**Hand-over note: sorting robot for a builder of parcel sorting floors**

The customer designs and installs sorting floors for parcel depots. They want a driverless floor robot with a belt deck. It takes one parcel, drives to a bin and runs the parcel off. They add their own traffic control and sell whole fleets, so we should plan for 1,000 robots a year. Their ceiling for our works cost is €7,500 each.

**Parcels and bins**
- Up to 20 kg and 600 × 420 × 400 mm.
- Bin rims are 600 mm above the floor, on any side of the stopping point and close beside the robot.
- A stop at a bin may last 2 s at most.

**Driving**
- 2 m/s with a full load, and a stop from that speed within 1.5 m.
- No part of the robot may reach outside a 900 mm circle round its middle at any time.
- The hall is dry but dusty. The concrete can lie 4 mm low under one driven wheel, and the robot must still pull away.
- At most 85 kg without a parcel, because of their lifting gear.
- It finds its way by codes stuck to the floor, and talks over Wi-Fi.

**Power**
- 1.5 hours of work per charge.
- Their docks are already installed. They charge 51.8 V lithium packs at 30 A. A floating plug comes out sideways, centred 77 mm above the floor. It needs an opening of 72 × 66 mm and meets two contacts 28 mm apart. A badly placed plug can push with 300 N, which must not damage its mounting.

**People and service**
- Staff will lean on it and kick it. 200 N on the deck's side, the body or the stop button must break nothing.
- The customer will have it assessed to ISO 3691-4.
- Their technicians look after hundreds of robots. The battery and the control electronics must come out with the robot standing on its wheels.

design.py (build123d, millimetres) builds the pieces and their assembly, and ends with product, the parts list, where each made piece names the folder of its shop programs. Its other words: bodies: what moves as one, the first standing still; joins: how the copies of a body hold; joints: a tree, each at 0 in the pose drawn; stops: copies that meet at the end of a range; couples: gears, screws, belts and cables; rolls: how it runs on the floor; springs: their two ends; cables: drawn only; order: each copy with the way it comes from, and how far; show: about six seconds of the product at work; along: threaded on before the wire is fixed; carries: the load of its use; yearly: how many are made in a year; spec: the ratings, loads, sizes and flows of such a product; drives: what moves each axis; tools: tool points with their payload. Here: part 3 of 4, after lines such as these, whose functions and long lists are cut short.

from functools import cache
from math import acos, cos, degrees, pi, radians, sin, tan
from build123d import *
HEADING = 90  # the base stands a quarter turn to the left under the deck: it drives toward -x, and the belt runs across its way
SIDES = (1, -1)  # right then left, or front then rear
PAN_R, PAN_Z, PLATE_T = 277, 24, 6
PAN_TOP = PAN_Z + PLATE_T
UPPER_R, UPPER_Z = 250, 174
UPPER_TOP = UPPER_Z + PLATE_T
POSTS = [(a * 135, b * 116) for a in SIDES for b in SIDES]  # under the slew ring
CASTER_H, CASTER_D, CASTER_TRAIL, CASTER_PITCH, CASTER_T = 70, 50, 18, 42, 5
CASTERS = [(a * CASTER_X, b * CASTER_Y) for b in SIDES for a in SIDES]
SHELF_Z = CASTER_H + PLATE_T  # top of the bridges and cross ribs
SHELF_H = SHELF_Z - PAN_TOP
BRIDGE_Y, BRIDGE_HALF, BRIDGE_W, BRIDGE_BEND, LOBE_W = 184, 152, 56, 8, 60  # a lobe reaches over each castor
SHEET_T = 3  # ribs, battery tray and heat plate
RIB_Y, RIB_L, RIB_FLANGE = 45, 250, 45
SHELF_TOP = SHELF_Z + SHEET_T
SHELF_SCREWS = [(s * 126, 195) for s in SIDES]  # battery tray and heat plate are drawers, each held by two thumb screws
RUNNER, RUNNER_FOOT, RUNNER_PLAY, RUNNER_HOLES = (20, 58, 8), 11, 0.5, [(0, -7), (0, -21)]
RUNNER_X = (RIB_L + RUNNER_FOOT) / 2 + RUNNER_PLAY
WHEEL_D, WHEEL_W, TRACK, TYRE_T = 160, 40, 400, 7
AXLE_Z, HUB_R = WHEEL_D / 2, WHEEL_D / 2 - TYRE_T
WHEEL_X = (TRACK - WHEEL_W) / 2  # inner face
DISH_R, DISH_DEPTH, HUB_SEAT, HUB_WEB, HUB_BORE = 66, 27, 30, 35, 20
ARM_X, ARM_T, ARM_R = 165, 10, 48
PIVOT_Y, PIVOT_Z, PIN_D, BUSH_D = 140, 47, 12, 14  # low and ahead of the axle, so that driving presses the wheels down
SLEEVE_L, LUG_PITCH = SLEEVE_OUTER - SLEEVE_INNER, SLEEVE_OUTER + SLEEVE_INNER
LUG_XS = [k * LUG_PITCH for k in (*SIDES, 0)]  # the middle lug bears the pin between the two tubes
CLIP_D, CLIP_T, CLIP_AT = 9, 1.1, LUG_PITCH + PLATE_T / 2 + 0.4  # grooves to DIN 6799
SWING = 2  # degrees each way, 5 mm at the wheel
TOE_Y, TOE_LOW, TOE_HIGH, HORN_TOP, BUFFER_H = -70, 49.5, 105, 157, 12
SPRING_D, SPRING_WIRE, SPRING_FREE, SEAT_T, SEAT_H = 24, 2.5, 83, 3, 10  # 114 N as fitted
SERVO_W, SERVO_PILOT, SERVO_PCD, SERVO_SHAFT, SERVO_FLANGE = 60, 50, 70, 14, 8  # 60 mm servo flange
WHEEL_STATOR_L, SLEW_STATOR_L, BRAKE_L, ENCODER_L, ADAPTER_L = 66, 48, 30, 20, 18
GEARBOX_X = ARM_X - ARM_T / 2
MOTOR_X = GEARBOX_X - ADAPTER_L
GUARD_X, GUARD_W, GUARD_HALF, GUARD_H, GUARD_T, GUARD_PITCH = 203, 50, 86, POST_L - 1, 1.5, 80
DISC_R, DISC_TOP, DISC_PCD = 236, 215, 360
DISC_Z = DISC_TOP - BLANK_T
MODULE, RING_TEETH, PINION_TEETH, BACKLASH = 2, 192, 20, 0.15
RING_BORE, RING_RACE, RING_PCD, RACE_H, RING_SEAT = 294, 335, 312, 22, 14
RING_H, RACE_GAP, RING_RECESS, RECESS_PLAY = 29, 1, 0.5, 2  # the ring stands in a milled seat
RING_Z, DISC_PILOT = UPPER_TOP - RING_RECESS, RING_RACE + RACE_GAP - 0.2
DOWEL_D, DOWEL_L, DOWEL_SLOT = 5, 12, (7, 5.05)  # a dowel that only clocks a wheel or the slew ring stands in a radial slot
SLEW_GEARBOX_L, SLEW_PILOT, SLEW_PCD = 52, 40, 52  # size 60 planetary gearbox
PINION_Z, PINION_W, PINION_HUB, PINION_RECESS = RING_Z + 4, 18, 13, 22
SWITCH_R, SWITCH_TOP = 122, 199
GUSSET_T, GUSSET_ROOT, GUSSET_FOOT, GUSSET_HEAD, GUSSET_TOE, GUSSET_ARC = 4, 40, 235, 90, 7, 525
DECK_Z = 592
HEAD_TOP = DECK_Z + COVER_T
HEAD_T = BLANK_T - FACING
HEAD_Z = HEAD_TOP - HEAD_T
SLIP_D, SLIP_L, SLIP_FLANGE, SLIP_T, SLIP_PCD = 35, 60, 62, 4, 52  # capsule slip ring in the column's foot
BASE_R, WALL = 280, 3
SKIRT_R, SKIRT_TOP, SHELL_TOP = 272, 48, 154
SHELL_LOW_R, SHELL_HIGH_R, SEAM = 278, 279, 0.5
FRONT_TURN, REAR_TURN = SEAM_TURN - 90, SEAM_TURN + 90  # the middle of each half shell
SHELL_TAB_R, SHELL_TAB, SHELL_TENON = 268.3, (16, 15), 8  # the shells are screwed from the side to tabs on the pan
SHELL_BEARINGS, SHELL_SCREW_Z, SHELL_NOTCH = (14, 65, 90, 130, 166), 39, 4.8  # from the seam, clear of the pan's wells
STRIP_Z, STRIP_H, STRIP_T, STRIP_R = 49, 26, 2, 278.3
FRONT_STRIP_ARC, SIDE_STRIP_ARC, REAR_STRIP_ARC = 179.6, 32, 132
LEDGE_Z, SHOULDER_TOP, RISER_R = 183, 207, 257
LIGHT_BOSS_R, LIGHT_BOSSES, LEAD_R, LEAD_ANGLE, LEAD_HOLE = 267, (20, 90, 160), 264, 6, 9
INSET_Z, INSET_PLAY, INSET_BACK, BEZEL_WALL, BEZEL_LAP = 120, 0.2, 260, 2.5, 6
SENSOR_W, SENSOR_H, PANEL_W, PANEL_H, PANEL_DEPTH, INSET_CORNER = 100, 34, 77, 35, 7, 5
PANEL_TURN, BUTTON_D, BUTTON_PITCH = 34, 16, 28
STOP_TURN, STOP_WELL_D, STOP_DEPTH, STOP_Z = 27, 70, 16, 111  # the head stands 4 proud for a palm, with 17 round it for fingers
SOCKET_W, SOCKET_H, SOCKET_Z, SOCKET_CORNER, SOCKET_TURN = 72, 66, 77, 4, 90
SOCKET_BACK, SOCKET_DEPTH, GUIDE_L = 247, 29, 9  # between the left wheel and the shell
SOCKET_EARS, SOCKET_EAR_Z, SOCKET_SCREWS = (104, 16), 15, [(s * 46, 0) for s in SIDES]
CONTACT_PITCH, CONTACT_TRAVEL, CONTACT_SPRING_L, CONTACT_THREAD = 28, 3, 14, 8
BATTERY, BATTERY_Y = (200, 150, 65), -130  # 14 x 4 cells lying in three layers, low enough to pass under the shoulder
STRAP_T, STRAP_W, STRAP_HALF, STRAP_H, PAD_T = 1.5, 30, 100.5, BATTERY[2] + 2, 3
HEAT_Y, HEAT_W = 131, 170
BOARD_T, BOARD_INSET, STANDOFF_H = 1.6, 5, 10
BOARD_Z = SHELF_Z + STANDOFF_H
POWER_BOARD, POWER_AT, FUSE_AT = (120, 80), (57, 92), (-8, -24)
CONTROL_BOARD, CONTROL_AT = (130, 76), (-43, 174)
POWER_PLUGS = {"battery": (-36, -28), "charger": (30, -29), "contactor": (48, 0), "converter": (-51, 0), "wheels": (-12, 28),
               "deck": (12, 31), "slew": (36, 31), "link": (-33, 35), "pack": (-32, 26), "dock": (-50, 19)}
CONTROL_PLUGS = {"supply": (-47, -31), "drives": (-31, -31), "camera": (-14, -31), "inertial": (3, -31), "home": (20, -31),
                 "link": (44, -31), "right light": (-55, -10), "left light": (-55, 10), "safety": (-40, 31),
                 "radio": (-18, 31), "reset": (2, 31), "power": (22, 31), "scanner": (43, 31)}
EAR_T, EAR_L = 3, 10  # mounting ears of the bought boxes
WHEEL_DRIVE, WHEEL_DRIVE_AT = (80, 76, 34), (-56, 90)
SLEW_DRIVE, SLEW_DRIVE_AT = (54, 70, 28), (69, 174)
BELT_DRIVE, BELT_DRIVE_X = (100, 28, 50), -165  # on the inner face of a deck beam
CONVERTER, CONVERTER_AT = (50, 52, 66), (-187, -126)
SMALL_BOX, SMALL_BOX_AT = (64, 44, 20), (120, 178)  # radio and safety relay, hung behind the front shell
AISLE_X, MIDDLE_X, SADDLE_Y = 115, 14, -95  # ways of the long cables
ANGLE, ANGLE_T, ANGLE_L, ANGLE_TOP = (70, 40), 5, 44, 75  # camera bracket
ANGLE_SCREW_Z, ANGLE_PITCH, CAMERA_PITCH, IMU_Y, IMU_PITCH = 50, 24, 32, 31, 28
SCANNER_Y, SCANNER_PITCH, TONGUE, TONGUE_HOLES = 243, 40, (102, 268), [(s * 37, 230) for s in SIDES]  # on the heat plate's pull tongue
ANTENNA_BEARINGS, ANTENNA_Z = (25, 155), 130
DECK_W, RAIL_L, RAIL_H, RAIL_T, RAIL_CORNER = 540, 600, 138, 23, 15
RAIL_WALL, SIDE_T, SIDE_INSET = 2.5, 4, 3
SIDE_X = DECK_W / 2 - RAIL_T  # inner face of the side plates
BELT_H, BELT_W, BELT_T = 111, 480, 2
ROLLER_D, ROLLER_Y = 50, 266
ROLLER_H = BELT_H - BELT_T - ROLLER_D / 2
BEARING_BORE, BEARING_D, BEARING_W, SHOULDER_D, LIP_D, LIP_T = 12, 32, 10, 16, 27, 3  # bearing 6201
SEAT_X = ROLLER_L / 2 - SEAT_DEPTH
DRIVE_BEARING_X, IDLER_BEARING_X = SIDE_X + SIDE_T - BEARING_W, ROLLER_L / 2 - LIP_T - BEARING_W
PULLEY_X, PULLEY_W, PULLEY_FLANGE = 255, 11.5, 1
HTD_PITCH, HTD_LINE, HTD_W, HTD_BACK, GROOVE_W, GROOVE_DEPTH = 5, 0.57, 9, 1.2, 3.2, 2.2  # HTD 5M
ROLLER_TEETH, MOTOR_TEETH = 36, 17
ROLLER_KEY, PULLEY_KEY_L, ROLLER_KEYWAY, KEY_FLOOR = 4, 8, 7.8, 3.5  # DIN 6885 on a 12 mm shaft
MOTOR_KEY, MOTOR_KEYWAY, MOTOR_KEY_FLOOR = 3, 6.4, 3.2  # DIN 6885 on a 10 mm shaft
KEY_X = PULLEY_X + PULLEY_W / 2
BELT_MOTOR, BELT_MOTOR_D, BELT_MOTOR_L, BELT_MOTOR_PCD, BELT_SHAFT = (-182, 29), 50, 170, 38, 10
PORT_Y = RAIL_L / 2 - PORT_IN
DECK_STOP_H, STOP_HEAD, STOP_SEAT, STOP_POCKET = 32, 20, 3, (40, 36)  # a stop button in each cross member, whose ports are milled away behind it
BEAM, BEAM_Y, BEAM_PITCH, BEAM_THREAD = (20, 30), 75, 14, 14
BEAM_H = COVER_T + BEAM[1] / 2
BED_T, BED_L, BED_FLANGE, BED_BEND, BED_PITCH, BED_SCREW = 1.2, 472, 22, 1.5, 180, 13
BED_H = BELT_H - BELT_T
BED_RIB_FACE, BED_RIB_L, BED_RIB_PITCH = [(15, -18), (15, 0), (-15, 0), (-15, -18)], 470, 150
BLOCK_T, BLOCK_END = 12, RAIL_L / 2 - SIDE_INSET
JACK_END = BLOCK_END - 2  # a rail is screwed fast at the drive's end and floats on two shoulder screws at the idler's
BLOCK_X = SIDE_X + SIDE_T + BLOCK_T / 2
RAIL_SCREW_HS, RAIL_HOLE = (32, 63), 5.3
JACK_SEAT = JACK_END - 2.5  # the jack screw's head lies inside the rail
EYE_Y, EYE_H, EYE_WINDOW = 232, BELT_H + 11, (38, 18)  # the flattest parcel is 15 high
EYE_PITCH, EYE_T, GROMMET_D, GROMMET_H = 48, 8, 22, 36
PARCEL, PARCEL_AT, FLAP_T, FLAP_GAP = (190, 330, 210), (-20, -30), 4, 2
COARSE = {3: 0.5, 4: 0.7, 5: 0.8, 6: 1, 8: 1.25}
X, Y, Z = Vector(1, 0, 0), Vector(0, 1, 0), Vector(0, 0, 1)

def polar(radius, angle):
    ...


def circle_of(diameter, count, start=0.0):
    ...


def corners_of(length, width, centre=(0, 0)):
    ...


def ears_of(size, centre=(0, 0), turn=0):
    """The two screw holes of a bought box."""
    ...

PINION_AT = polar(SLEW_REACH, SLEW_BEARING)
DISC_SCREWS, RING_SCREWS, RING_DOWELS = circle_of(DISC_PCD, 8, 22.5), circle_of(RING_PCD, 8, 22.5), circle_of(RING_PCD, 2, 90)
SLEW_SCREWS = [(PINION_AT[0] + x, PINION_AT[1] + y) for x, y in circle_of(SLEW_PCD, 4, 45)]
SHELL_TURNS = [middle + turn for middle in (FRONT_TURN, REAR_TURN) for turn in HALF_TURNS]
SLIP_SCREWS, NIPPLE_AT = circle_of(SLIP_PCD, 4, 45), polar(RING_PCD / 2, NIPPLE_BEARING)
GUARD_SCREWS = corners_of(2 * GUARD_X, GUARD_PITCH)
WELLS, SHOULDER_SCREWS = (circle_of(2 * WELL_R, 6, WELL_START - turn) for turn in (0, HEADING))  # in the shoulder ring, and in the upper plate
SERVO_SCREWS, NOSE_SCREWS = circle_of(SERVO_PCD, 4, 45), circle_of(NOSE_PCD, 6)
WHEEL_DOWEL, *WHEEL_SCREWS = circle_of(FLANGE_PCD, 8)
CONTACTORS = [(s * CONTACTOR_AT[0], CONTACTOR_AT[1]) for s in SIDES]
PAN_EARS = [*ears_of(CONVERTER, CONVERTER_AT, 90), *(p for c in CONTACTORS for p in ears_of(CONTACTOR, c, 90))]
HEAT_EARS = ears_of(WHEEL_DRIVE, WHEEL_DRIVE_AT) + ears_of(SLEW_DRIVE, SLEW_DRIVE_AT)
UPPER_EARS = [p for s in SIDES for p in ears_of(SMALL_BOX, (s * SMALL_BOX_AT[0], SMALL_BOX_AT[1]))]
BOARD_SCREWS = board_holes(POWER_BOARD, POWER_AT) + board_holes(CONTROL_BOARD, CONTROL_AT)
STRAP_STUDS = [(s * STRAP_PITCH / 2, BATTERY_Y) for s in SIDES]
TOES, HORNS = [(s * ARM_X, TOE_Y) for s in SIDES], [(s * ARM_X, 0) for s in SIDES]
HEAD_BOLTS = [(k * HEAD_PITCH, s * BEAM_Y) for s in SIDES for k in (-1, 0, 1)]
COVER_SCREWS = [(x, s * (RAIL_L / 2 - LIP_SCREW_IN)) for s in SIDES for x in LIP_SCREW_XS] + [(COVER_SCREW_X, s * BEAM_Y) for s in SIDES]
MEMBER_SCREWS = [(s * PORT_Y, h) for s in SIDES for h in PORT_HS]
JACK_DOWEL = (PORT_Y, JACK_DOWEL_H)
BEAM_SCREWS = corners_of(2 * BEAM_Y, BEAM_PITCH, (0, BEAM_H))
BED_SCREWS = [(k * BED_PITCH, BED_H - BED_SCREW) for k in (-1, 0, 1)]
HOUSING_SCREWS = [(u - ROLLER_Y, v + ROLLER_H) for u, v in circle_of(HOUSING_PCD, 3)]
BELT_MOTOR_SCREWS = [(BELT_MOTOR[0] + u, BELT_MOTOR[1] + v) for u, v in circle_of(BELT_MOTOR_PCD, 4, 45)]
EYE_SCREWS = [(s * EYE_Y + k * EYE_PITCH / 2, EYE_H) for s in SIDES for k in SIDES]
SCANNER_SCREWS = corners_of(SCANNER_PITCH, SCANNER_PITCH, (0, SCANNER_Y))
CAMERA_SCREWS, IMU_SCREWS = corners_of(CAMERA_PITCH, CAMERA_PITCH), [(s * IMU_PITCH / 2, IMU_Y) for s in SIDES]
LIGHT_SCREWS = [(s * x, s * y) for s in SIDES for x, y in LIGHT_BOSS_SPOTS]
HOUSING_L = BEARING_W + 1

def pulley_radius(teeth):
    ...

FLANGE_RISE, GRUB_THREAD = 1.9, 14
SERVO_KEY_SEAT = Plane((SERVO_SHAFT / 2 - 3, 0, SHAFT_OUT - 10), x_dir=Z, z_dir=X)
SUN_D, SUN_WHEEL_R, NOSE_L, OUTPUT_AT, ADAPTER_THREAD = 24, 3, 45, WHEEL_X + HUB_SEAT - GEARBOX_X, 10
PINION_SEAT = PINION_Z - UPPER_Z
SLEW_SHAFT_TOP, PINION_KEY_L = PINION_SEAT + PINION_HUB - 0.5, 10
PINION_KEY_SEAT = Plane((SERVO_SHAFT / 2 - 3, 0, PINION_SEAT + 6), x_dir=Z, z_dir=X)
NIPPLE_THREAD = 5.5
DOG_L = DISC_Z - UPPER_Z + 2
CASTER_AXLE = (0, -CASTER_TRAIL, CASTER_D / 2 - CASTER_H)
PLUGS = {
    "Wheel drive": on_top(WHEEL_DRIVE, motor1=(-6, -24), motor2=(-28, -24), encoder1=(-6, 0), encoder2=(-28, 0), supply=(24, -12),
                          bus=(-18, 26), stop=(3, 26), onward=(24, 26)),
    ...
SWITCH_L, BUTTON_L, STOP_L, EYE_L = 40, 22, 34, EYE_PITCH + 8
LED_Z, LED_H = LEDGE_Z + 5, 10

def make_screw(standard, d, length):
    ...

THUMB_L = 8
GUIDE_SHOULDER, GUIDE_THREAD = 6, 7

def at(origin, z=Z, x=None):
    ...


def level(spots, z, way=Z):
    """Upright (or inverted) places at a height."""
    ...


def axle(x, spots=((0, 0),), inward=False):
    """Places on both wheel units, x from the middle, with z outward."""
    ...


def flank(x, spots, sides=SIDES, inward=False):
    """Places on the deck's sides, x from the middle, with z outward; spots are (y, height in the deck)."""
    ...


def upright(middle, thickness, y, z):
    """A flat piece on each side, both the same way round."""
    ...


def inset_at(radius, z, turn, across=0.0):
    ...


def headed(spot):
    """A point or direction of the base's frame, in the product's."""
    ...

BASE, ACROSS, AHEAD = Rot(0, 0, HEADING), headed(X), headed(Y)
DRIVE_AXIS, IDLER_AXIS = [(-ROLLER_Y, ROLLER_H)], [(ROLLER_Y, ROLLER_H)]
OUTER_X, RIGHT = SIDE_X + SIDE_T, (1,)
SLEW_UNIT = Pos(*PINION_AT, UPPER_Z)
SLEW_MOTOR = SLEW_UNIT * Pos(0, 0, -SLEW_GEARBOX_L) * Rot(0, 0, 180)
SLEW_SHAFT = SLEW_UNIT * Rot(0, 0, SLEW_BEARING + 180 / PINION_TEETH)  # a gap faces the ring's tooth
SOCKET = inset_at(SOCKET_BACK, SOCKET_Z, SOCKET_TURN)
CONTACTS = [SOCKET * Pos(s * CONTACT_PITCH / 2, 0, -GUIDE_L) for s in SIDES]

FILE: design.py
PIVOT = at((0, PIVOT_Y, PIVOT_Z), X)
SLEEVES = [at((s * LUG_PITCH / 2, PIVOT_Y, PIVOT_Z), s * X) for s in SIDES]
BRIDGES = [at((0, s * BRIDGE_Y, PAN_TOP), Z, s * X) for s in SIDES]
BUTTONS = [inset_at(SHELL_HIGH_R - PANEL_DEPTH, INSET_Z, -PANEL_TURN, s * BUTTON_PITCH / 2) for s in SIDES]
STOP = inset_at(SHELL_HIGH_R - STOP_DEPTH, STOP_Z, STOP_TURN)
SHOULDER = Rot(0, 0, -HEADING)  # the light band's breaks lie over the sensor window and at the tail
BEHIND_BEZEL = Pos(0, 0, -BEZEL_WALL) * Rot(180, 0, 0)
ROLLER_PULLEY, MOTOR_PULLEY = *flank(PULLEY_X, DRIVE_AXIS, RIGHT), *flank(PULLEY_X + PULLEY_W, [BELT_MOTOR], RIGHT, inward=True)
BEAM_FACE = at((BELT_DRIVE_X, BEAM_Y - BEAM[0] / 2, DECK_Z + BEAM_H), -Y)
DECK_STOPS = [at((0, s * RAIL_L / 2, DECK_Z + DECK_STOP_H), s * Y) for s in SIDES]
RAIL_END = RAIL_L / 2 - 0.11  # the drafted end wall, under a screw's head
SKIRT_FACE = SKIRT_R - 0.09  # the drafted skirt, likewise

BASE_PLACES = {
    "Chassis pan": [Pos(0, 0, PAN_Z)],
    "Caster bridge": BRIDGES,
    "Drawer runner": [bridge * Pos(s * RUNNER_X, 0, SHELF_H) for bridge in BRIDGES for s in SIDES],
    "Cross rib": [at((0, s * RIB_Y, PAN_TOP), Z, s * Y) for s in SIDES],
    "Pivot lug": [at((x - PLATE_T / 2, PIVOT_Y, PIVOT_Z), X) for x in LUG_XS],
    "Socket lug": [SOCKET * Pos(0, 0, SOCKET_EAR_Z - PLATE_T)],
    "Shell tab": [inset_at(SHELL_TAB_R - PLATE_T, SHELL_SCREW_Z, turn) for turn in SHELL_TURNS],
    "Post": level(POSTS, PAN_TOP),
    "Upper plate": [Pos(0, 0, UPPER_Z)],
    "Caster plate": level(CASTERS, CASTER_H),
    "Caster fork": level(CASTERS, CASTER_H),
    "Caster wheel": [place * Pos(CASTER_AXLE) * Rot(0, 90, 0) for place in level(CASTERS, CASTER_H)],
    "Swing arm": upright(ARM_X, ARM_T, 0, AXLE_Z),
    "Pivot sleeve": SLEEVES,
    "Pivot bush": [tube * at((0, 0, s * SLEEVE_L / 2), s * Z) for tube in SLEEVES for s in SIDES],
    "Pivot pin": [PIVOT],
    "Pivot clip": [at((s * CLIP_AT, PIVOT_Y, PIVOT_Z), s * X, -Z) for s in SIDES],
    "Spring seat": level(TOES, TOE_HIGH) + level(TOES, UPPER_Z, -Z),
    "Wheel spring": level(TOES, TOE_HIGH + SEAT_T),
    "Buffer": level(TOES, PAN_TOP) + level(HORNS, UPPER_Z, -Z),
    "Wheel gearbox": axle(GEARBOX_X),
    "Wheel output": axle(GEARBOX_X),
    "Wheel sun": axle(MOTOR_X),
    "Wheel stator": axle(MOTOR_X),
    "Wheel rotor": axle(MOTOR_X),
    "Servo key": [place * SERVO_KEY_SEAT.location for place in (*axle(MOTOR_X), SLEW_MOTOR)],
    "Wheel brake": axle(MOTOR_X - WHEEL_STATOR_L),
    "Wheel encoder": axle(MOTOR_X - WHEEL_STATOR_L - BRAKE_L),
    "Wheel hub": axle(WHEEL_X),
    "Tyre": axle(WHEEL_X),
    "Wheel dowel": axle(WHEEL_X + HUB_WEB - DOWEL_L, [WHEEL_DOWEL]),
    "Wheel guard": [at((s * GUARD_X, 0, UPPER_Z), Z, Y) for s in SIDES],
    "Inner race": [Pos(0, 0, RING_Z)],
    "Outer race": [Pos(0, 0, RING_Z)],
    "Grease nipple": level([NIPPLE_AT], RING_Z, -Z),
    "Ring dowel": level(RING_DOWELS, UPPER_Z),
    "Slew gearbox": [SLEW_UNIT],
    "Slew output": [SLEW_SHAFT],
    "Slew sun": [SLEW_MOTOR],
    "Slew stator": [SLEW_MOTOR],
    "Slew rotor": [SLEW_MOTOR],
    "Slew brake": [SLEW_MOTOR * Pos(0, 0, -SLEW_STATOR_L)],
    "Slew encoder": [SLEW_MOTOR * Pos(0, 0, -SLEW_STATOR_L - BRAKE_L)],
    "Pinion": [SLEW_SHAFT * Pos(0, 0, PINION_SEAT)],
    "Pinion key": [SLEW_SHAFT * PINION_KEY_SEAT.location],
    "Pinion washer": level([PINION_AT], PINION_Z + PINION_HUB),
    "Slew switch": [Pos(SWITCH_R, 0, SWITCH_TOP)],
    "Switch nut": [Pos(SWITCH_R, 0, UPPER_TOP)],
    "Slip ring housing": [Pos(0, 0, DISC_Z)],
    "Slip ring rotor": [Pos(0, 0, DISC_Z)],
    "Battery tray": [at((0, BATTERY_Y, SHELF_Z), Z, Y)],
    "Battery": [Pos(0, BATTERY_Y, SHELF_TOP)],
    "Battery strap": [Pos(0, BATTERY_Y, SHELF_TOP)],
    "Battery pad": [Pos(0, BATTERY_Y, SHELF_TOP + STRAP_H - PAD_T)],
    "Strap stud": level(STRAP_STUDS, SHELF_Z),
    "Strap nut": level(STRAP_STUDS, SHELF_TOP + STRAP_T),
    "Shelf screw": level([(x, s * y) for s in SIDES for x, y in SHELF_SCREWS], SHELF_TOP),
    "Heat plate": [Pos(0, HEAT_Y, SHELF_Z)],
    "Drive stud": level(HEAT_EARS, SHELF_Z),
    "Drive nut": level(HEAT_EARS, SHELF_TOP + EAR_T),
    "Standoff": level(BOARD_SCREWS, SHELF_Z),
    "Power board": level([POWER_AT], BOARD_Z),
    "Controller board": level([CONTROL_AT], BOARD_Z),
    "Wheel drive": level([WHEEL_DRIVE_AT], SHELF_TOP),
    "Slew drive": level([SLEW_DRIVE_AT], SHELF_TOP),
    "Converter": [at((*CONVERTER_AT, PAN_TOP), Z, Y)],
    "Drive contactor": [at((*CONTACTORS[0], PAN_TOP), Z, Y)],
    "Charge contactor": [at((*CONTACTORS[1], PAN_TOP), Z, Y)],
    **{name: [at((s * SMALL_BOX_AT[0], SMALL_BOX_AT[1], UPPER_Z), -Z, -X)] for name, s in zip(("Radio", "Safety relay"), SIDES)},
    "Cable saddle": level([(x, SADDLE_Y) for x in (AISLE_X, MIDDLE_X, -AISLE_X)], UPPER_Z, -Z),
    "Camera bracket": [at((0, RIB_Y, ANGLE_TOP), -Z)],
    "Floor camera": [Pos(0, 0, ANGLE_TOP)],
    "Inertial unit": [Pos(0, IMU_Y, ANGLE_TOP)],
    "Laser scanner": [Pos(0, SCANNER_Y, SHELF_TOP)],
    "Charge socket": [SOCKET],
    "Charge contact": CONTACTS,
    "Contact spring": [place * Pos(0, 0, GUIDE_L + WALL) for place in CONTACTS],
    "Contact washer": [place * Pos(0, 0, -1) for place in CONTACTS],
    "Ring lug": [place * Pos(0, 0, -1) for place in CONTACTS],
    "Contact nut": [place * Pos(0, 0, -2) * Rot(180, 0, 0) for place in CONTACTS],
    "Front shell": [Pos()],
    "Rear shell": [Rot(0, 0, SOCKET_TURN)],
    "Front rub strip": [Pos(0, 0, STRIP_Z) * Rot(0, 0, 90 + FRONT_TURN - FRONT_STRIP_ARC / 2)],

    "Side rub strip": [Pos(0, 0, STRIP_Z) * Rot(0, 0, 90 + REAR_TURN - FRONT_STRIP_ARC / 2)],
    "Rear rub strip": [Pos(0, 0, STRIP_Z) * Rot(0, 0, 90 + REAR_TURN + FRONT_STRIP_ARC / 2 - REAR_STRIP_ARC)],
    "Sensor window": [Pos()],
    "Control bezel": [Rot(0, 0, -PANEL_TURN)],
    "Stop well": [Rot(0, 0, STOP_TURN)],
    "Power button": BUTTONS[:1],
    "Reset button": BUTTONS[1:],
    "Button nut": [place * BEHIND_BEZEL for place in BUTTONS],
    "Stop button": [STOP],
    "Stop nut": [STOP * BEHIND_BEZEL],
    "Antenna": [Pos(0, 0, ANTENNA_Z - 7) * Rot(0, 0, turn - 6) for turn in ANTENNA_BEARINGS],
    "Shoulder ring": [SHOULDER],
    "Diffuser": [SHOULDER * Rot(0, 0, turn) for turn in (0, 180)],
    "LED strip": [SHOULDER * Pos(0, 0, LED_Z) * Rot(0, 0, turn + LEAD_ANGLE - 1) for turn in (0, 180)],
}
DECK_PLACES = {
    "Disc": [Pos(0, 0, DISC_Z)],
    "Home flag": [BASE * Pos(SWITCH_R, 0, DISC_Z - PLATE_T)],
    "Column tube": [Pos(0, 0, DISC_TOP)],
    "Gusset": [Rot(0, 0, 45 + 90 * k) * at((0, GUSSET_T / 2, DISC_TOP), -Y) for k in range(4)],
    "Head plate": [Pos(0, 0, HEAD_Z)],
    "Head grommet": [Pos(0, 0, HEAD_Z + HEAD_T / 2)],
    "Deck cover": [at((0, 0, DECK_Z), Z, s * X) for s in SIDES],
    "Belt drive": [BEAM_FACE],
    "Deck beam": [Pos(0, s * BEAM_Y, DECK_Z + BEAM_H) for s in SIDES],
    "Cross member": [at((0, s * RAIL_L / 2, DECK_Z), Z, -s * X) for s in SIDES],
    "Deck stop button": DECK_STOPS,
    "Deck stop nut": [place * Pos(0, 0, -STOP_SEAT) * Rot(180, 0, 0) for place in DECK_STOPS],
    "Side plate": upright(SIDE_X + SIDE_T / 2, SIDE_T, 0, DECK_Z),
    "Grommet": flank(SIDE_X + SIDE_T / 2, [(0, GROMMET_H)]),
    "Slider bed": [Pos(0, 0, DECK_Z + BED_H)],
    "Bed rib": [at((0, k * BED_RIB_PITCH, DECK_Z + BED_H - BED_T), Z, Y) for k in (-1, 0, 1)],
    "Bed nut": flank(SIDE_X - BED_T, BED_SCREWS, inward=True),
    "Roller tube": flank(0, DRIVE_AXIS + IDLER_AXIS, RIGHT),
    "Roller journal": flank(SEAT_X, DRIVE_AXIS),
    "Bearing housing": flank(OUTER_X - HOUSING_L, DRIVE_AXIS),
    "Idler shaft": flank(0, IDLER_AXIS, RIGHT),
    "Idler cap": flank(SEAT_X, IDLER_AXIS),
    "Bearing inner": flank(DRIVE_BEARING_X, DRIVE_AXIS) + flank(IDLER_BEARING_X, IDLER_AXIS),
    "Bearing outer": flank(DRIVE_BEARING_X, DRIVE_AXIS) + flank(IDLER_BEARING_X, IDLER_AXIS),
    "Conveyor belt": [Pos(0, 0, DECK_Z + ROLLER_H)],
    "Belt stator": flank(SIDE_X, [BELT_MOTOR], RIGHT),
    "Belt rotor": flank(SIDE_X, [BELT_MOTOR], RIGHT),
    "Roller pulley": [ROLLER_PULLEY],
    "Roller key": [ROLLER_PULLEY * at((KEY_FLOOR, 0, PULLEY_W / 2), X, Z)],
    "Motor pulley": [MOTOR_PULLEY],
    "Motor key": [MOTOR_PULLEY * at((MOTOR_KEY_FLOOR, 0, PULLEY_W / 2), X, Z)],
    "Toothed belt": flank(KEY_X, [(0, 0)], RIGHT),
    "End block": [at((s * BLOCK_X + BLOCK_T / 2, -PORT_Y, DECK_Z), -X, -Y) for s in SIDES],
    "Jack block": upright(BLOCK_X, BLOCK_T, PORT_Y, DECK_Z),
    "Jack dowel": flank(SIDE_X, [JACK_DOWEL]),
    "Tension block": upright(BLOCK_X, BLOCK_T, ROLLER_Y, DECK_Z + ROLLER_H),
    "Photo eye": flank(OUTER_X, [(s * EYE_Y, EYE_H) for s in SIDES]),
    "Rail": [at((s * SIDE_X, 0, DECK_Z), s * X, s * Y) for s in SIDES],
    "Rail guide screw": [at((s * BLOCK_X, JACK_END, DECK_Z + h), Y) for s in SIDES for h in RAIL_SCREW_HS],
    "Parcel": level([PARCEL_AT], DECK_Z + BELT_H),
}

# Screws and plain nuts on metal threads go in with a dry locking patch.
BASE_SCREWS = {  # standard, size, length, places
    "Caster screw": ("ISO7380", 5, 10, level([p for c in CASTERS for p in corners_of(CASTER_PITCH, CASTER_PITCH, c)], CASTER_H - CASTER_T, -Z)),
    "Post screw": ("ISO7380", 8, 20, level(POSTS, PAN_Z, -Z) + level(POSTS, UPPER_TOP)),
    "Seat screw": ("ISO4762", 5, 16, [place * Pos(0, 0, SEAT_H) for place in BASE_PLACES["Spring seat"]]),
    "Gearbox screw": ("ISO4762", 5, 16, axle(ARM_X + ARM_T / 2, NOSE_SCREWS)),
    "Servo screw": ("ISO4762", 5, 16, axle(MOTOR_X - SERVO_FLANGE, SERVO_SCREWS, inward=True) + [SLEW_MOTOR * p for p in level(SERVO_SCREWS, -SERVO_FLANGE, -Z)]),
    "Wheel screw": ("ISO4762", 5, 12, axle(WHEEL_X + HUB_WEB, WHEEL_SCREWS)),
    "Ring screw": ("ISO4762", 6, 20, level(RING_SCREWS, RING_Z + RING_SEAT)),
    "Slew screw": ("ISO7380", 5, 12, level(SLEW_SCREWS, UPPER_TOP)),
    "Pinion screw": ("ISO7380", 5, 12, level([PINION_AT], PINION_Z + PINION_HUB + 1.5)),
    "Runner screw": ("ISO4762", 4, 12, [runner * p for runner in BASE_PLACES["Drawer runner"] for p in level(RUNNER_HOLES, RUNNER[2])]),
    "Guard screw": ("ISO7380", 4, 8, level(GUARD_SCREWS, UPPER_Z - GUARD_T, -Z)),
    "Slip ring screw": ("ISO4762", 4, 12, level(SLIP_SCREWS, DISC_Z - SLIP_T, -Z)),
    "Board screw": ("ISO7380", 3, 8, level(BOARD_SCREWS, BOARD_Z + BOARD_T)),
    "Ear screw": ("ISO4762", 4, 8, level(PAN_EARS, PAN_TOP + EAR_T) + level(UPPER_EARS, UPPER_Z - EAR_T, -Z)),
    "Angle screw": ("ISO4762", 4, 8, [at((s * ANGLE_PITCH / 2, RIB_Y + SHEET_T, ANGLE_SCREW_Z), Y) for s in SIDES]),
    "Camera screw": ("ISO4762", 3, 10, level(CAMERA_SCREWS, ANGLE_TOP - ANGLE_T, -Z)),
    "Inertial screw": ("ISO7380", 3, 8, level(IMU_SCREWS, ANGLE_TOP + EAR_T)),
    "Scanner screw": ("ISO7380", 3, 8, level(SCANNER_SCREWS, SHELF_Z, -Z)),
    "Socket screw": ("ISO7380", 4, 10, [SOCKET * p for p in level(SOCKET_SCREWS, SOCKET_EAR_Z + WALL)]),
    "Shell screw": ("ISO7380", 4, 10, [inset_at(SKIRT_FACE, SHELL_SCREW_Z, turn) for turn in SHELL_TURNS]),
    "Shoulder screw": ("ISO4762", 4, 8, level(SHOULDER_SCREWS, UPPER_TOP + WALL)),
    "Diffuser screw": ("TAPPING", 2.9, 9.5, [SHOULDER * p for p in level(LIGHT_SCREWS, LEDGE_Z - WALL, -Z)]),
}
DECK_SCREWS = {
    "Disc screw": ("ISO10642", 6, 16, level(DISC_SCREWS, DISC_TOP)),
    "Head bolt": ("ISO4762", 8, 25, level(HEAD_BOLTS, HEAD_Z, -Z)),
    "Cover screw": ("ISO7380", 4, 8, [cover * p for cover in DECK_PLACES["Deck cover"] for p in level(COVER_SCREWS, 0, -Z)]),
    "Belt drive screw": ("ISO4762", 4, 12, [BEAM_FACE * p for p in level(ears_of(BELT_DRIVE), EAR_T)]),
    "Beam screw": ("ISO4762", 5, 16, flank(OUTER_X, BEAM_SCREWS)),
    "Member screw": ("ISO7380", 6, 30, flank(OUTER_X + BLOCK_T, MEMBER_SCREWS)),
    "Bed screw": ("ISO7380", 4, 8, flank(OUTER_X, BED_SCREWS)),
    "Housing screw": ("ISO10642", 3, 8, flank(OUTER_X + LIP_T, HOUSING_SCREWS)),
    "Idler screw": ("ISO7380", 6, 30, flank(OUTER_X + BLOCK_T, IDLER_AXIS)),
    "Jack screw": ("ISO7380", 6, 20, [at((s * BLOCK_X, JACK_SEAT, DECK_Z + ROLLER_H), Y) for s in SIDES]),
    "Belt motor screw": ("ISO7380", 4, 10, flank(OUTER_X, BELT_MOTOR_SCREWS, RIGHT)),
    "Pulley screw": ("ISO4026", 3, 4, [wheel * at((key_top + 4, 0, PULLEY_W / 2), X)
                                       for wheel, key_top in ((ROLLER_PULLEY, KEY_FLOOR + ROLLER_KEY), (MOTOR_PULLEY, MOTOR_KEY_FLOOR + MOTOR_KEY))]),
    "Eye screw": ("ISO4762", 3, 12, flank(OUTER_X + EYE_T, EYE_SCREWS)),
    "Rail screw": ("ISO7380", 4, 10, [at((s * BLOCK_X, -RAIL_END, DECK_Z + h), -Y) for s in SIDES for h in RAIL_SCREW_HS]),
}
SCREWS = BASE_SCREWS | DECK_SCREWS
BASE_PLACES |= {name: row[3] for name, row in BASE_SCREWS.items()}
DECK_PLACES |= {name: row[3] for name, row in DECK_SCREWS.items()}
PLACES = {name: [BASE * place for place in places] for name, places in BASE_PLACES.items()} | DECK_PLACES


def placed(name, piece):
    return [place * piece for place in PLACES[name]]


def screws(name):
    return placed(name, make_screw(*SCREWS[name][:3]))


# ---------------------------------------------------------------- what the pieces are
def every(*names):
    return [f"{name}-{k + 1}" for name in names for k in range(len(PLACES[name]))]


def half(n, *names):
    """The copies on side n: 1 right or front, 2 left or rear."""
    return [copy for name in names for copy in every(name)[(n - 1) * len(PLACES[name]) // 2:n * len(PLACES[name]) // 2]]


def made(material, finish, *names):
    return {name: {"folder": name.lower().replace(" ", "_"), "material": material, "finish": finish} for name in names}


def bought(what, finish, grams, threads=(), **more):
    return {"bought": what, "finish": finish, "grams": grams, **({"threads": list(threads)} if threads else {}), **more}


def tapped(d, spots, start, end, pitch=None, male=False):
    return [{"male": male, "d": d, "pitch": pitch or COARSE[d], "from": [x, y, start], "to": [x, y, end]} for x, y in spots]


def grub_thread(inner, outer):
    return {"male": False, "d": 3, "pitch": COARSE[3], "from": [outer, 0, PULLEY_W / 2], "to": [inner, 0, PULLEY_W / 2]}


MIDDLE = [(0, 0)]
PALE, GREY, DARK = "#b9b7b2", "#8a8780", "#5b5a5a"
WHEEL_SERVO = "brushless servo motor 60 mm 48 V 400 W 3000 rpm 1.27 N m with 24 V spring brake and 2500-line encoder"
SLEW_SERVO = "brushless servo motor 60 mm 48 V 200 W 3000 rpm 0.64 N m with 24 V spring brake and 2500-line encoder"
BELT_SERVO = "brushless motor 50 mm 48 V 200 W 1500 rpm 1.27 N m with encoder"
WHEEL_GEARBOX = "planetary wheel gearbox size 64, 10:1, flange ISO 9409-1-31.5, 2 kN radial"
SLEW_GEARBOX = "planetary gearbox size 60, 8:1, keyed 14 mm shaft"
SLEW_RING = "sealed four-point slewing ring bearing 294 x 388 x 29, 192 hardened teeth of module 2"
SLIP_RING = "capsule slip ring 35 x 60, 2 ways of 15 A and 8 of 2 A for CAN and the stop buttons, gold contacts, with plugged leads"
DRIVE_WHEEL = "drive wheel 160 x 40, polyurethane tread on an aluminium hub for flange ISO 9409-1-31.5, 200 kg"
PULLEY = "aluminium timing pulley HTD 5M for a 9 mm belt, {} teeth, bore {} H7 with keyway and M3 hole"
CASTER = "swivel castor, 50 mm polyurethane wheel, 70 high, 60 kg"

PIECES = {
    **made("mild steel S235", f"{PALE} paint", "Chassis pan", "Caster bridge", "Cross rib", "Pivot lug", "Socket lug", "Shell tab"),
    **made("mild steel S235", "zinc steel", "Upper plate", "Swing arm", "Pivot sleeve", "Battery tray", "Battery strap", "Roller tube"),
    **made("free-cutting steel 11SMnPb30", "zinc steel", "Post", "Pivot pin", "Spring seat", "Roller journal", "Idler shaft", "Idler cap"),
    **made("spring steel", "blackened steel", "Wheel spring"),
    **made("stainless steel 304", "stainless steel", "Contact spring", "Slider bed", "Bed rib"),
    **made("case-hardening steel 16MnCr5", "blackened steel", "Pinion"),
    **made("aluminium 6061-T6", "aluminium", "Camera bracket", "Drawer runner", "Deck beam", "Bearing housing",
           "End block", "Jack block", "Tension block"),
    **made("aluminium 5052-H32", f"{GREY} paint", "Disc", "Gusset", "Head plate", "Home flag"),
    **made("aluminium 6063-T6", f"{GREY} paint", "Column tube"),
    **made("aluminium 6063-T6", f"{PALE} paint", "Cross member"),
    **made("aluminium 5052-H32", "#e4e4e4 paint", "Side plate"),
    **made("aluminium 5052-H32", "aluminium", "Heat plate", "Deck cover", "Wheel guard"),
    **made("copper", "nickel", "Charge contact"),
    **made("FR4", "green", "Power board", "Controller board"),
    **made("foam", "black foam", "Battery pad"),
    **made("rubber EPDM", "#a5a39e plastic", "Front rub strip", "Side rub strip", "Rear rub strip"),
    **made("PC-ABS", f"{DARK} plastic", "Front shell", "Rear shell"),
    **made("PC-ABS", "#a9a7a3 plastic", "Shoulder ring"),
    **made("PC", "#2aa8ff plastic", "Diffuser"),
    **made("PC", "#14161c plastic", "Sensor window"),  # black to the eye, clear to the scanner's infrared
    **made("ABS", "black plastic", "Control bezel"),
    **made("ABS", "yellow plastic", "Stop well"),
    **made("ABS", "#e9e9ea plastic", "Rail"),
    **made("PA6-GF30 V0", "black plastic", "Charge socket"),
    "Caster plate": bought(CASTER, "zinc steel", 130),
    "Caster fork": bought(CASTER, "zinc steel", 110),
    "Caster wheel": bought(CASTER, "black plastic", 60),
    "Wheel hub": bought(DRIVE_WHEEL, "aluminium", 600, material="aluminium 6061-T6"),
    "Tyre": bought(DRIVE_WHEEL, "#303030 plastic", 160, material="TPU"),
    "Pivot bush": bought("flanged polymer plain bearing 12 x 14 x 12", "grey plastic", 1),
    "Buffer": bought("rubber buffer 15 x 12 with M5 stud", "black rubber", 5, tapped(5, MIDDLE, 0, -5, male=True), material="rubber"),
    "Wheel gearbox": bought(WHEEL_GEARBOX, "blackened steel", 950, tapped(5, NOSE_SCREWS, 0, -PLATE_T) + tapped(5, SERVO_SCREWS, -ADAPTER_L, ADAPTER_THREAD - ADAPTER_L)),
    "Wheel output": bought(WHEEL_GEARBOX, "steel", 370, tapped(5, WHEEL_SCREWS, OUTPUT_AT, OUTPUT_AT - 9)),
    "Wheel sun": bought(WHEEL_GEARBOX, "steel", 90),
    "Wheel stator": bought(WHEEL_SERVO, "black paint", 800),
    "Wheel rotor": bought(WHEEL_SERVO, "steel", 330),
    "Wheel brake": bought(WHEEL_SERVO, "dark grey paint", 400),
    "Wheel encoder": bought(WHEEL_SERVO, "black plastic", 90),
    "Inner race": bought(SLEW_RING, "steel", 3300, tapped(6, [NIPPLE_AT], 0, NIPPLE_THREAD + 2)),
    "Grease nipple": bought("grease nipple DIN 71412 A M6", "zinc steel", 3, tapped(6, MIDDLE, 0, -NIPPLE_THREAD, male=True)),
    "Outer race": bought(SLEW_RING, "steel", 4200, tapped(6, DISC_SCREWS, RING_H, RING_H - 13)),
    "Slew gearbox": bought(SLEW_GEARBOX, "blackened steel", 680, tapped(5, circle_of(SLEW_PCD, 4, 45), 0, -8)
                           + tapped(5, SERVO_SCREWS, -SLEW_GEARBOX_L, ADAPTER_THREAD - SLEW_GEARBOX_L)),
    "Slew output": bought(SLEW_GEARBOX, "steel", 160, tapped(5, MIDDLE, SLEW_SHAFT_TOP, SLEW_SHAFT_TOP - 12)),
    "Slew sun": bought(SLEW_GEARBOX, "steel", 75),
    "Slew stator": bought(SLEW_SERVO, "black paint", 600),
    "Slew rotor": bought(SLEW_SERVO, "steel", 240),
    "Slew brake": bought(SLEW_SERVO, "dark grey paint", 400),
    "Slew encoder": bought(SLEW_SERVO, "black plastic", 90),
    "Servo key": bought("parallel key DIN 6885 A 5 x 5 x 16", "steel", 3),
    "Pinion key": bought("parallel key DIN 6885 A 5 x 5 x 10", "steel", 2),
    "Pinion washer": bought("shaft end washer 5.3 x 20 x 1.5", "zinc steel", 3),
    "Slew switch": bought("inductive proximity sensor M8 x 1, 24 V, 4 mm, all metals", "nickel", 20, tapped(8, MIDDLE, 0, -SWITCH_L, 1, True)),
    "Slip ring housing": bought(SLIP_RING, "black plastic", 70),
    "Slip ring rotor": bought(SLIP_RING, "black plastic", 90),
    "Shelf screw": bought("knurled thumb screw DIN 464 M5 x 8", "zinc steel", 15, tapped(5, MIDDLE, 0, -THUMB_L, male=True)),
    "Battery": bought("lithium-ion battery pack 51.8 V 12.4 Ah for 30 A fast charge, with fuse, BMS protection on CAN, thermistor and on-off input",
                      "#23406e plastic", 4000),
    "Wheel drive": bought("two-axis servo drive 24-72 V, 2 x 10 A, 30 A peak, CANopen, brake outputs, safe torque off", "black paint", 450),
    "Slew drive": bought("servo drive 24-72 V, 6 A, 18 A peak, CANopen, brake output, safe torque off", "black paint", 200),
    "Belt drive": bought("brushless drive 24-72 V, 6 A, 18 A peak, CANopen, four sensor inputs", "black paint", 350),
    "Converter": bought("DC-DC converter 36-72 V to 24 V 120 W", "aluminium", 300),
    "Drive contactor": bought("single-pole DC contactor 80 V 50 A with mirror contact, suppressed 24 V coil", "black plastic", 130),
    "Charge contactor": bought("single-pole DC contactor 80 V 50 A, 24 V coil", "black plastic", 130),
    "Cable saddle": bought("self-adhesive nylon cable saddle 22 x 21, with a gate", "white plastic", 3),
    "Radio": bought("Wi-Fi client 802.11 a/b/g/n, 24 V 3 W", "dark grey paint", 90),
    "Safety relay": bought("safety relay module 24 V, two two-channel inputs with test pulses, delayed outputs, contactor feedback and monitored reset", "yellow plastic", 90),
    "Floor camera": bought("floor-code camera with ring light, 24 V 4 W", "black paint", 130, tapped(3, CAMERA_SCREWS, 0, 7)),
    "Inertial unit": bought("six-axis inertial sensor 5 V", "red paint", 12),
    "Laser scanner": bought("laser scanner 10 m with two protective-field outputs, 24 V 4 W", "black plastic", 130,
                            tapped(3, corners_of(SCANNER_PITCH, SCANNER_PITCH), 0, 6)),
    "Ring lug": bought("crimp ring terminal M5, 6 mm2", "tin", 3),
    "Power button": bought("latching two-pole push switch 16 mm with a 24 V lamp", "#5f7bff plastic", 15, tapped(BUTTON_D, MIDDLE, 0, -BUTTON_L, 1, True)),
    "Reset button": bought("push button 16 mm, 24 V", "stainless steel", 15, tapped(BUTTON_D, MIDDLE, 0, -BUTTON_L, 1, True)),
    "Button nut": bought("panel nut M16 x 1", "nickel", 3, tapped(BUTTON_D, MIDDLE, 0, 3, 1)),
    **{name: bought("emergency stop button 22 mm, two NC contacts, 24 V", "red plastic", 40, tapped(22, MIDDLE, 0, -STOP_L, 1, True))
       for name in ("Stop button", "Deck stop button")},
    **{name: bought("panel nut M22 x 1", "black plastic", 3, tapped(22, MIDDLE, 0, 5, 1)) for name in ("Stop nut", "Deck stop nut")},
    "Antenna": bought("self-adhesive patch antenna 2.4 and 5 GHz", "black plastic", 2),
    "LED strip": bought("self-adhesive blue LED strip 24 V 6 W", "#2aa8ff plastic", 25),
    "Grommet": bought("rubber grommet for a 22 mm hole in 4 mm", "black rubber", 2, material="rubber"),
    "Head grommet": bought("rubber grommet for a 36 mm hole in 6.5 mm", "black rubber", 4, material="rubber"),
    "Rail guide screw": bought("low-head shoulder screw 5 x 6, M4", "blackened steel", 2.5, tapped(4, MIDDLE, 0, -GUIDE_THREAD, male=True)),
    "Roller pulley": bought(PULLEY.format(ROLLER_TEETH, BEARING_BORE), "aluminium", 68, [grub_thread(ROLLER_KEYWAY, GRUB_THREAD)]),
    "Motor pulley": bought(PULLEY.format(MOTOR_TEETH, BELT_SHAFT), "aluminium", 12, [grub_thread(MOTOR_KEYWAY, pulley_radius(MOTOR_TEETH) - GROOVE_DEPTH)]),
    "Conveyor belt": bought("endless antistatic PVC conveyor belt 480 x 2 x 1218", "#1f1f21 plastic", 1350, material="rubber"),
    "Toothed belt": bought("toothed belt HTD 335-5M-9", "black rubber", 12, material="rubber"),
    "Belt stator": bought(BELT_SERVO, "black paint", 1150, tapped(4, circle_of(BELT_MOTOR_PCD, 4, 45), 0, -8)),
    "Belt rotor": bought(BELT_SERVO, "steel", 500),
    "Roller key": bought("parallel key DIN 6885 A 4 x 4 x 8", "steel", 1),
    "Motor key": bought("parallel key DIN 6885 A 3 x 3 x 8", "steel", 0.5),
    "Photo eye": bought("flat through-beam photoelectric sensor 24 V", "black plastic", 12),
    **{name: {"bought": what} for name, what in {
        "Pivot clip": "DIN6799 9", "Wheel dowel": "ISO2338 5x12", "Ring dowel": "ISO2338 5x12", "Jack dowel": "ISO2338 5x12",
        "Switch nut": "ISO4035 M8x1", "Standoff": "STANDOFF M3x10", "Contact nut": "ISO4032 M5", "Contact washer": "ISO7089 M5",
        "Strap stud": "STUD M5x12", "Strap nut": "ISO7040 M5", "Drive stud": "STUD M4x12", "Drive nut": "ISO10511 M4", "Bed nut": "CLINCH M4",
        "Bearing inner": "BEARING 6201", "Bearing outer": "BEARING 6201"}.items()},
    **{name: {"bought": f"{standard} {'' if standard == 'TAPPING' else 'M'}{d}x{length}"} for name, (standard, d, length, _) in SCREWS.items()},
    "Parcel": bought("carton 190 x 330 x 210", "#a8794f paint", 1500, material="card", prop=True),
}
for dark in ("Jack screw", "Rail screw", "Socket screw", "Shell screw"):
    PIECES[dark]["finish"] = "blackened steel"

# ---------------------------------------------------------------- bodies, joins and joints
HANDS = ((1, 1, "right"), (2, -1, "left"))  # copy number, side, word
BODIES = {
    "base": ["Chassis pan-1"],
    **{f"{hand} axle": [*half(n, "Swing arm", "Pivot sleeve", "Pivot bush", "Wheel gearbox", "Wheel stator", "Wheel brake", "Wheel encoder", "Gearbox screw"),
                        f"Spring seat-{n}", f"Seat screw-{n}", *every("Servo screw")[4 * n - 4:4 * n]] for n, _, hand in HANDS},
    **{f"{hand} wheel": half(n, "Wheel output", "Wheel hub", "Tyre", "Wheel dowel", "Wheel screw") for n, _, hand in HANDS},
    **{f"{hand} rotor": [*half(n, "Wheel rotor", "Wheel sun"), f"Servo key-{n}"] for n, _, hand in HANDS},
    **{f"{hand} contact": half(n, "Charge contact", "Contact washer", "Ring lug", "Contact nut") for n, _, hand in HANDS},
    **{f"fork {n}": [f"Caster fork-{n}"] for n in range(1, 5)},
    **{f"caster {n}": [f"Caster wheel-{n}"] for n in range(1, 5)},
    "pinion": every("Slew output", "Pinion", "Pinion key", "Pinion washer", "Pinion screw"),
    "slew rotor": [*every("Slew rotor", "Slew sun"), "Servo key-3"],
    "deck": [*every("Outer race", "Disc", "Head grommet", "Home flag", "Column tube", "Gusset", "Head plate", "Deck cover", "Belt drive", "Deck beam",
                    "Cross member", "Deck stop button", "Deck stop nut", "Side plate", "Grommet", "Slider bed", "Bed rib", "Bed nut", "Bearing housing", "Idler shaft", "Conveyor belt",
                    "Belt stator", "Toothed belt", "End block", "Jack block", "Jack dowel", "Tension block", "Photo eye", "Rail", "Disc screw",
                    "Head bolt", "Cover screw", "Beam screw", "Member screw", "Bed screw", "Housing screw", "Idler screw", "Jack screw",
                    "Belt drive screw", "Belt motor screw", "Eye screw", "Rail screw", "Rail guide screw", "Slip ring housing", "Slip ring screw"),
             *half(1, "Bearing outer"), *half(2, "Bearing inner")],
    "drive roller": ["Roller tube-1", *every("Roller journal", "Roller pulley", "Roller key"), "Pulley screw-1", *half(1, "Bearing inner")],
    "idler": ["Roller tube-2", *every("Idler cap"), *half(2, "Bearing outer")],
    "belt rotor": ["Belt rotor-1", "Motor key-1", "Motor pulley-1", "Pulley screw-2"],
    "parcel": ["Parcel-1"],
}


def joined(how, copies, *others):
    """Each of the copies to each of the others."""
    return [[copy, other, how] for copy in copies for other in others]


def paired(how, copies, others):
    return [[copy, other, how] for copy, other in zip(copies, others, strict=True)]


JOINS = [
    *joined("weld", every("Caster bridge", "Cross rib", "Pivot lug", "Socket lug", "Shell tab"), "Chassis pan-1"),  # MAG fillets; at the bridges, outside the legs only
    *joined("weld", every("Column tube", "Gusset"), "Disc-1", "Head plate-1"),  # TIG fillets
    *joined("weld", every("Gusset"), "Column tube-1"),  # TIG stitches
    *joined("weld", every("Home flag"), "Disc-1"),
    *joined("weld", every("Bed rib"), "Slider bed-1"),  # spot welds
    *paired("weld", every("Swing arm"), every("Pivot sleeve")),  # MAG fillets all round, in a jig with a mandrel through the gearbox bore
    *[join for n, _, _ in HANDS for join in joined("press", half(n, "Pivot bush"), f"Pivot sleeve-{n}")],
    *paired("press", every("Wheel dowel"), every("Wheel output")),  # m6 in H7, held by retaining compound
    *joined("press", every("Ring dowel"), "Inner race-1"),  # m6 in H7, held by retaining compound
    *paired("press", every("Jack dowel"), every("Jack block")),  # m6 in H7, held by retaining compound
    *joined("press", every("Standoff", "Drive stud"), "Heat plate-1"),  # self-clinching, flush underneath
    *joined("press", every("Strap stud"), "Battery tray-1"),  # self-clinching, flush underneath
    *joined("press", every("Bed nut"), "Slider bed-1"),  # self-clinching, of the hardened grade for stainless sheet
    *joined("press", every("Roller journal"), "Roller tube-1"),
    *joined("press", every("Idler cap"), "Roller tube-2"),
    *paired("press", half(2, "Bearing outer"), every("Idler cap")),  # sealed bearings with C3 clearance
    *paired("press", half(1, "Bearing inner"), every("Roller journal")),
    *joined("glue", [*every("Front rub strip", "Sensor window", "Control bezel", "Stop well"), "Antenna-1"], "Front shell-1"),
    *joined("glue", [*every("Side rub strip", "Rear rub strip"), "Antenna-2"], "Rear shell-1"),
    *joined("glue", every("LED strip"), "Shoulder ring-1"),
    *joined("glue", every("Cable saddle"), "Upper plate-1"),
    *joined("glue", every("Battery pad"), "Battery strap-1"),
]


def hinge(name, on, place, axis, moves=None, **more):
    return {"name": name, "type": "hinge", "on": on, "moves": moves or name, "at": list(place.position), "axis": list(axis), **more}


def spring_of(name, n, length, first, second):
    place = PLACES[name][n - 1]
    return {"copy": f"{name}-{n}", "from": [first, list(place.position)], "to": [second, list((place * Pos(0, 0, length)).position)]}


JOINTS = [
    *[joint for n, s, hand in HANDS for joint in (
        hinge(f"{hand} axle", "base", PLACES["Pivot sleeve"][n - 1], -ACROSS, range=[-SWING, SWING]),  # sprung down onto the floor, between buffers
        hinge(f"{hand} wheel", f"{hand} axle", BASE * Pos(s * TRACK / 2, 0, AXLE_Z), ACROSS),
        hinge(f"{hand} rotor", f"{hand} axle", PLACES["Wheel rotor"][n - 1], ACROSS),
        {"name": f"{hand} contact", "type": "slide", "on": "base", "moves": f"{hand} contact", "at": list(PLACES["Charge contact"][n - 1].position),
         "axis": list(ACROSS), "range": [0, CONTACT_TRAVEL]})],
    *[hinge(f"fork {n}", "base", place, Z) for n, place in enumerate(PLACES["Caster fork"], 1)],
    *[hinge(f"caster {n}", f"fork {n}", place, ACROSS) for n, place in enumerate(PLACES["Caster wheel"], 1)],
    hinge("slew", "base", Pos(0, 0, DISC_Z), Z, "deck"),  # endless, through the slip ring
    hinge("pinion", "base", BASE * SLEW_UNIT, Z),
    hinge("slew rotor", "base", BASE * SLEW_MOTOR, Z),
    hinge("belt", "deck", PLACES["Roller tube"][0], X, "drive roller"),
    hinge("idler", "deck", PLACES["Roller tube"][1], X),
    hinge("belt rotor", "deck", MOTOR_PULLEY, X),
    {"name": "parcel", "type": "slide", "on": "deck", "moves": "parcel", "at": [*PARCEL_AT, DECK_Z + BELT_H], "axis": list(-Y),
     "range": [-ROLLER_Y + PARCEL_AT[1], ROLLER_Y + PARCEL_AT[1]], "loose": True},  # it lies on the belt, whose friction carries it along
]
WHEEL_RATIO, SLEW_RATIO = 10, 8
COUPLES = [
    *[{"follows": f"{hand} rotor", "drive": f"{hand} wheel", "ratio": WHEEL_RATIO, "between": half(n, "Wheel sun", "Wheel output"), "unit": True} for n, _, hand in HANDS],
    {"follows": "pinion", "drive": "slew", "ratio": -RING_TEETH / PINION_TEETH, "between": ["Pinion-1", "Outer race-1"]},
    {"follows": "slew rotor", "drive": "pinion", "ratio": SLEW_RATIO, "between": ["Slew sun-1", "Slew output-1"], "unit": True},
    {"follows": "belt rotor", "drive": "belt", "between": ["Motor pulley-1", "Roller pulley-1"], "belt": "Toothed belt-1"},
    {"follows": "idler", "drive": "belt", "between": ["Roller tube-2", "Roller tube-1"], "belt": "Conveyor belt-1"},
]


# ---------------------------------------------------------------- cables
def end_at(place, body="base"):
    """A cable's end: its body, its point and the way it leaves."""
    return body, place.position, place.z_axis.direction


def plug_of(name, plug_name, n=1, body="base"):
    return end_at(PLACES[name][n - 1] * PLUGS[name][plug_name].location, body)


def power(plug_name, across=0):
    return end_at(PLACES["Power board"][0] * Pos(*POWER_PLUGS[plug_name], BOARD_T) * Pos(across, 0))


def control(plug_name):
    return end_at(PLACES["Controller board"][0] * Pos(*CONTROL_PLUGS[plug_name], BOARD_T))


def tail_of(place, length):
    return end_at(place * at((0, 0, -length), -Z))


def cable(d, start, end, height=None, via=(), finish="black rubber"):
    """Leaves each end straight, runs at 'height' through the corners 'via', and rounds every corner to 3.4 diameters.
    Below the deck, 'via' is in the base's frame."""
    radius, frame = 3.4 * d, Vector if start[0] == "deck" else headed

    def lead(_, point, way):
        if height is None:
            return [point]
        out = [] if abs(way.Z) > 0.9 else [point + way * (radius + 1)]
        last = (out or [point])[-1]
        return [point, *out, *([Vector(last.X, last.Y, height)] if abs(last.Z - height) > 1 else [])]

    corners = [*lead(*start), *[frame((*spot, height)[:3]) for spot in via], *lead(*end)[::-1]]
    ways = [(b - a).normalized() for a, b in zip(corners, corners[1:])]
    through = [[start[0], list(corners[0]), list(ways[0])]]
    for corner, before, after in zip(corners[1:], ways, ways[1:]):
        cut = radius * tan(radians(before.get_angle(after)) / 2)
        if cut > 0.5:
            through += [[end[0], list(corner - before * cut), list(before)], [end[0], list(corner + after * cut), list(after)]]
    return {"d": d, "finish": finish, "through": [*through, [end[0], list(corners[-1]), list(ways[-1])]]}


def pair(d, start, end, height, via=(), colours=("red", "black")):
    """Two single cores side by side."""
    def beside(step, body, point, way):
        return body, point + headed(step) - way * headed(step).dot(way), way

    return [cable(d, beside(step, *start), beside(step, *end), height + step.Z, [(x + step.X, y + step.Y) for x, y in via], f"{colour} rubber")
            for step, colour in zip([(X - Y + Z) * 0.4 * d * s for s in SIDES], colours)]


def through_saddle(x, height):
    """From the front to the rear."""
    return [(x, SADDLE_Y + s * 22, height) for s in SIDES]

def column_cable():
    """From the slip ring's housing up the column to the belt drive; it turns with the deck."""
    drive = plug_of("Belt drive", "supply", body="deck")
    (x, _, z), crest = drive[1], HEAD_TOP + 36
    return cable(8, end_at(Pos(0, 0, DISC_Z + SLIP_L), "deck"), drive, via=[(0, 0, crest), (-50, -42, crest), (-100, -42, z), (x, -42, z)], finish="orange rubber")


def deck_stop_cable(s, place):
    """From the slip ring's housing up the column and over a deck beam to a stop button."""
    crest = HEAD_TOP + 42
    return cable(4, end_at(Pos(8, s * 8, DISC_Z + SLIP_L), "deck"), end_at(place * at((0, 0, -STOP_L), -Z), "deck"), finish="yellow rubber",
                 via=[(8, s * 8, crest), (8, s * 200, crest), (0, s * 240, DECK_Z + DECK_STOP_H)])


def light_cable(s, hand):
    """From the strip's end at the nose, down through the shoulder's ledge and over the scanner."""
    board, bearing, height = CONTROL_PLUGS[f"{hand} light"], 90 - s * LEAD_ANGLE, UPPER_Z - 5
    x, y = CONTROL_AT[0] + board[0], CONTROL_AT[1] + board[1]
    return cable(2.5, end_at(BASE * at((*polar(RISER_R + 3, bearing), LED_Z + LED_H / 2), -Z)), control(f"{hand} light"),
                 via=[(*polar(LEAD_R, bearing), height), (s * 4 - 30, 216, height), (x + 30, y, BOARD_Z + 30), (x, y, BOARD_Z + 30)])


def belt_motor_cable():
    drive = plug_of("Belt drive", "motor", body="deck")
    return cable(6, drive, plug_of("Belt stator", "power", body="deck"), finish="orange rubber",
                 via=[(drive[1].X, y, DECK_Z + h) for y, h in ((-12, BEAM_H), (-50, 38), (-100, 38), BELT_MOTOR)])


def eye_cable(n, s, end):
    drive = plug_of("Belt drive", f"eyes{n}", body="deck")
    x, high, low, floor, lane = s * (OUTER_X + EYE_T / 2), DECK_Z + EYE_H, DECK_Z + GROMMET_H, drive[1].Z, end * 1.6
    round_column = [(120, 24 + lane, floor), (-50, 24 + lane, floor)] if s > 0 else []
    return cable(3, end_at(at((x, end * (EYE_Y - EYE_L / 2), high), -end * Y), "deck"), drive,
                 via=[(x, end * 150, high), (s * 263, end * 45, low), (s * 263, lane, low), (s * 238, lane, low), *round_column, (drive[1].X, lane - 6, floor)])


# Rails
#   the power button switches the battery's own output on and off; its second pole tells the controller
#   51.8 V: battery -> 40 A maxi blade fuse on the power board -> drive contactor -> wheel drive (20 A); on through a 10 A fuse to the slew drive (5 A),
#     and through a 7 A fuse and the slip ring to the belt drive (5 A); the 30 and 40 A leads are single cores of 6 mm2;
#     a 1 k resistor across the contactor charges the drives' capacitors first, and passes too little to move anything
#   51.8 V charge, 30 A: plus contact -> charge contactor -> power board -> fuse -> battery -> minus contact; the controller closes
#     the contactor only on the dock's voltage, and opens it on the BMS's word of cell temperature, voltage and current
#   24 V, 5 A: converter -> 3.5 A fuse on the controller board -> brakes, coils, lights, sensors, radio and safety relay;
#     the converter is fed from the battery and from the dock, each through a 3 A fuse and a diode, so a flat robot wakes in the dock
#   5 V, 1 A and 3.3 V, 0.3 A: regulators on the controller board
# Loads and inputs
#   wheel motors and brakes: wheel drive, one six-core cable each; their encoders: one cable each to the same drive
#   slew motor, brake and encoder: slew drive, likewise; belt motor with its encoder: belt drive
#   CAN: slew drive, wheel drive, controller, power board with a stub to the BMS, belt drive in one line, ended in the first and the last
#   home switch, scanner, camera, inertial unit, radio, buttons and LED strips: controller board
#   the deck's stop buttons: in both channels in series with the base's, linked at the relay's plugs, through four ways of the slip ring and
#     cores of the deck, link and safety cables, on tracks of their own across both boards; the relay's test pulses find a short between them
#   stop buttons and the scanner's protective field: two channels each to the safety relay. It tells the controller, which ramps all axes down,
#     and after 1 s it drops both poles of the drive contactor's coil and both safe-torque-off channels of the wheel and slew drives,
#     which sets their brakes. Each has a cable of its own with no standing 24 V in it; a welded contactor's mirror contact bars the reset
#   charge contactor's coil: an output of the controller board, by the link cable and the power board's diode; its lead also brings
#     the dock's voltage, from a fusible link on the contactor's terminal. Battery, bus and dock voltages go back by the link cable
#   plugs that would do harm if swapped are of different families or pin counts
CONTACT_TAILS = [end_at(PLACES["Ring lug"][n - 1] * at((0, 21, -3), Y), f"{hand} contact") for n, _, hand in HANDS]
CABLES = [
    *pair(5, power("battery"), plug_of("Battery", "output"), 164, [(MIDDLE_X + 2, -40), (MIDDLE_X + 2, -150)]),
    cable(3, power("pack"), plug_of("Battery", "data"), 161, [(32, 40), (26, -20, 155), (MIDDLE_X - 6, -60, 155), (MIDDLE_X - 6, -160, 155)]),
    *pair(5, power("contactor"), plug_of("Drive contactor", "board"), 130, [(150, 96)], ("red", "red")),
    cable(5, plug_of("Charge contactor", "dock"), CONTACT_TAILS[1], 128, [(-240, 88)], "red rubber"),
    cable(5, power("charger", 3.6), CONTACT_TAILS[0], 139, [(30, 42), (-120, 42), (-160, 98), (-246, 98), (-246, 30)]),
    cable(5, power("charger", -3.6), plug_of("Charge contactor", "board"), 132, [(30, 42), (-120, 42), (-160, 98)], "red rubber"),
    cable(4, power("dock"), plug_of("Charge contactor", "coil"), 124, [(-14, 133)]),
    cable(3, tail_of(PLACES["Power button"][0] * Pos(-3, 0), BUTTON_L), plug_of("Battery", "switch"), 146,
          [(136, 190), (AISLE_X - 8, 130), *through_saddle(AISLE_X - 8, 154), (AISLE_X - 8, -216)]),
    *pair(5, power("wheels"), plug_of("Wheel drive", "supply"), 150),
    cable(5, power("slew"), plug_of("Slew drive", "supply"), 140, finish="red rubber"),
    cable(4, power("converter"), plug_of("Converter", "supply"), 160, [(-20, 36), (5 - AISLE_X, 36), (5 - AISLE_X, -140)], "red rubber"),
    cable(4, plug_of("Converter", "output"), control("supply"), 154, [(-150, -146), (-AISLE_X - 4, -146), (-AISLE_X - 4, 104)], "red rubber"),
    cable(8, power("deck"), tail_of(PLACES["Slip ring rotor"][0], DOG_L), 140, finish="orange rubber"),
    column_cable(),
    *[deck_stop_cable(s, place) for s, place in zip(SIDES, DECK_STOPS)],
    *[cable(6, plug_of("Wheel stator", "power", n, f"{hand} axle"), plug_of("Wheel drive", f"motor{n}"), 147, finish="orange rubber") for n, _, hand in HANDS],
    *[cable(5, plug_of("Wheel encoder", "data", n, f"{hand} axle"), plug_of("Wheel drive", f"encoder{n}"), 154, finish="green rubber") for n, _, hand in HANDS],
    cable(6, plug_of("Slew stator", "power"), plug_of("Slew drive", "motor"), 153, finish="orange rubber",
          via=[(AISLE_X + 5, -166, 156), (AISLE_X + 5, -50, 156), (AISLE_X, 60)]),
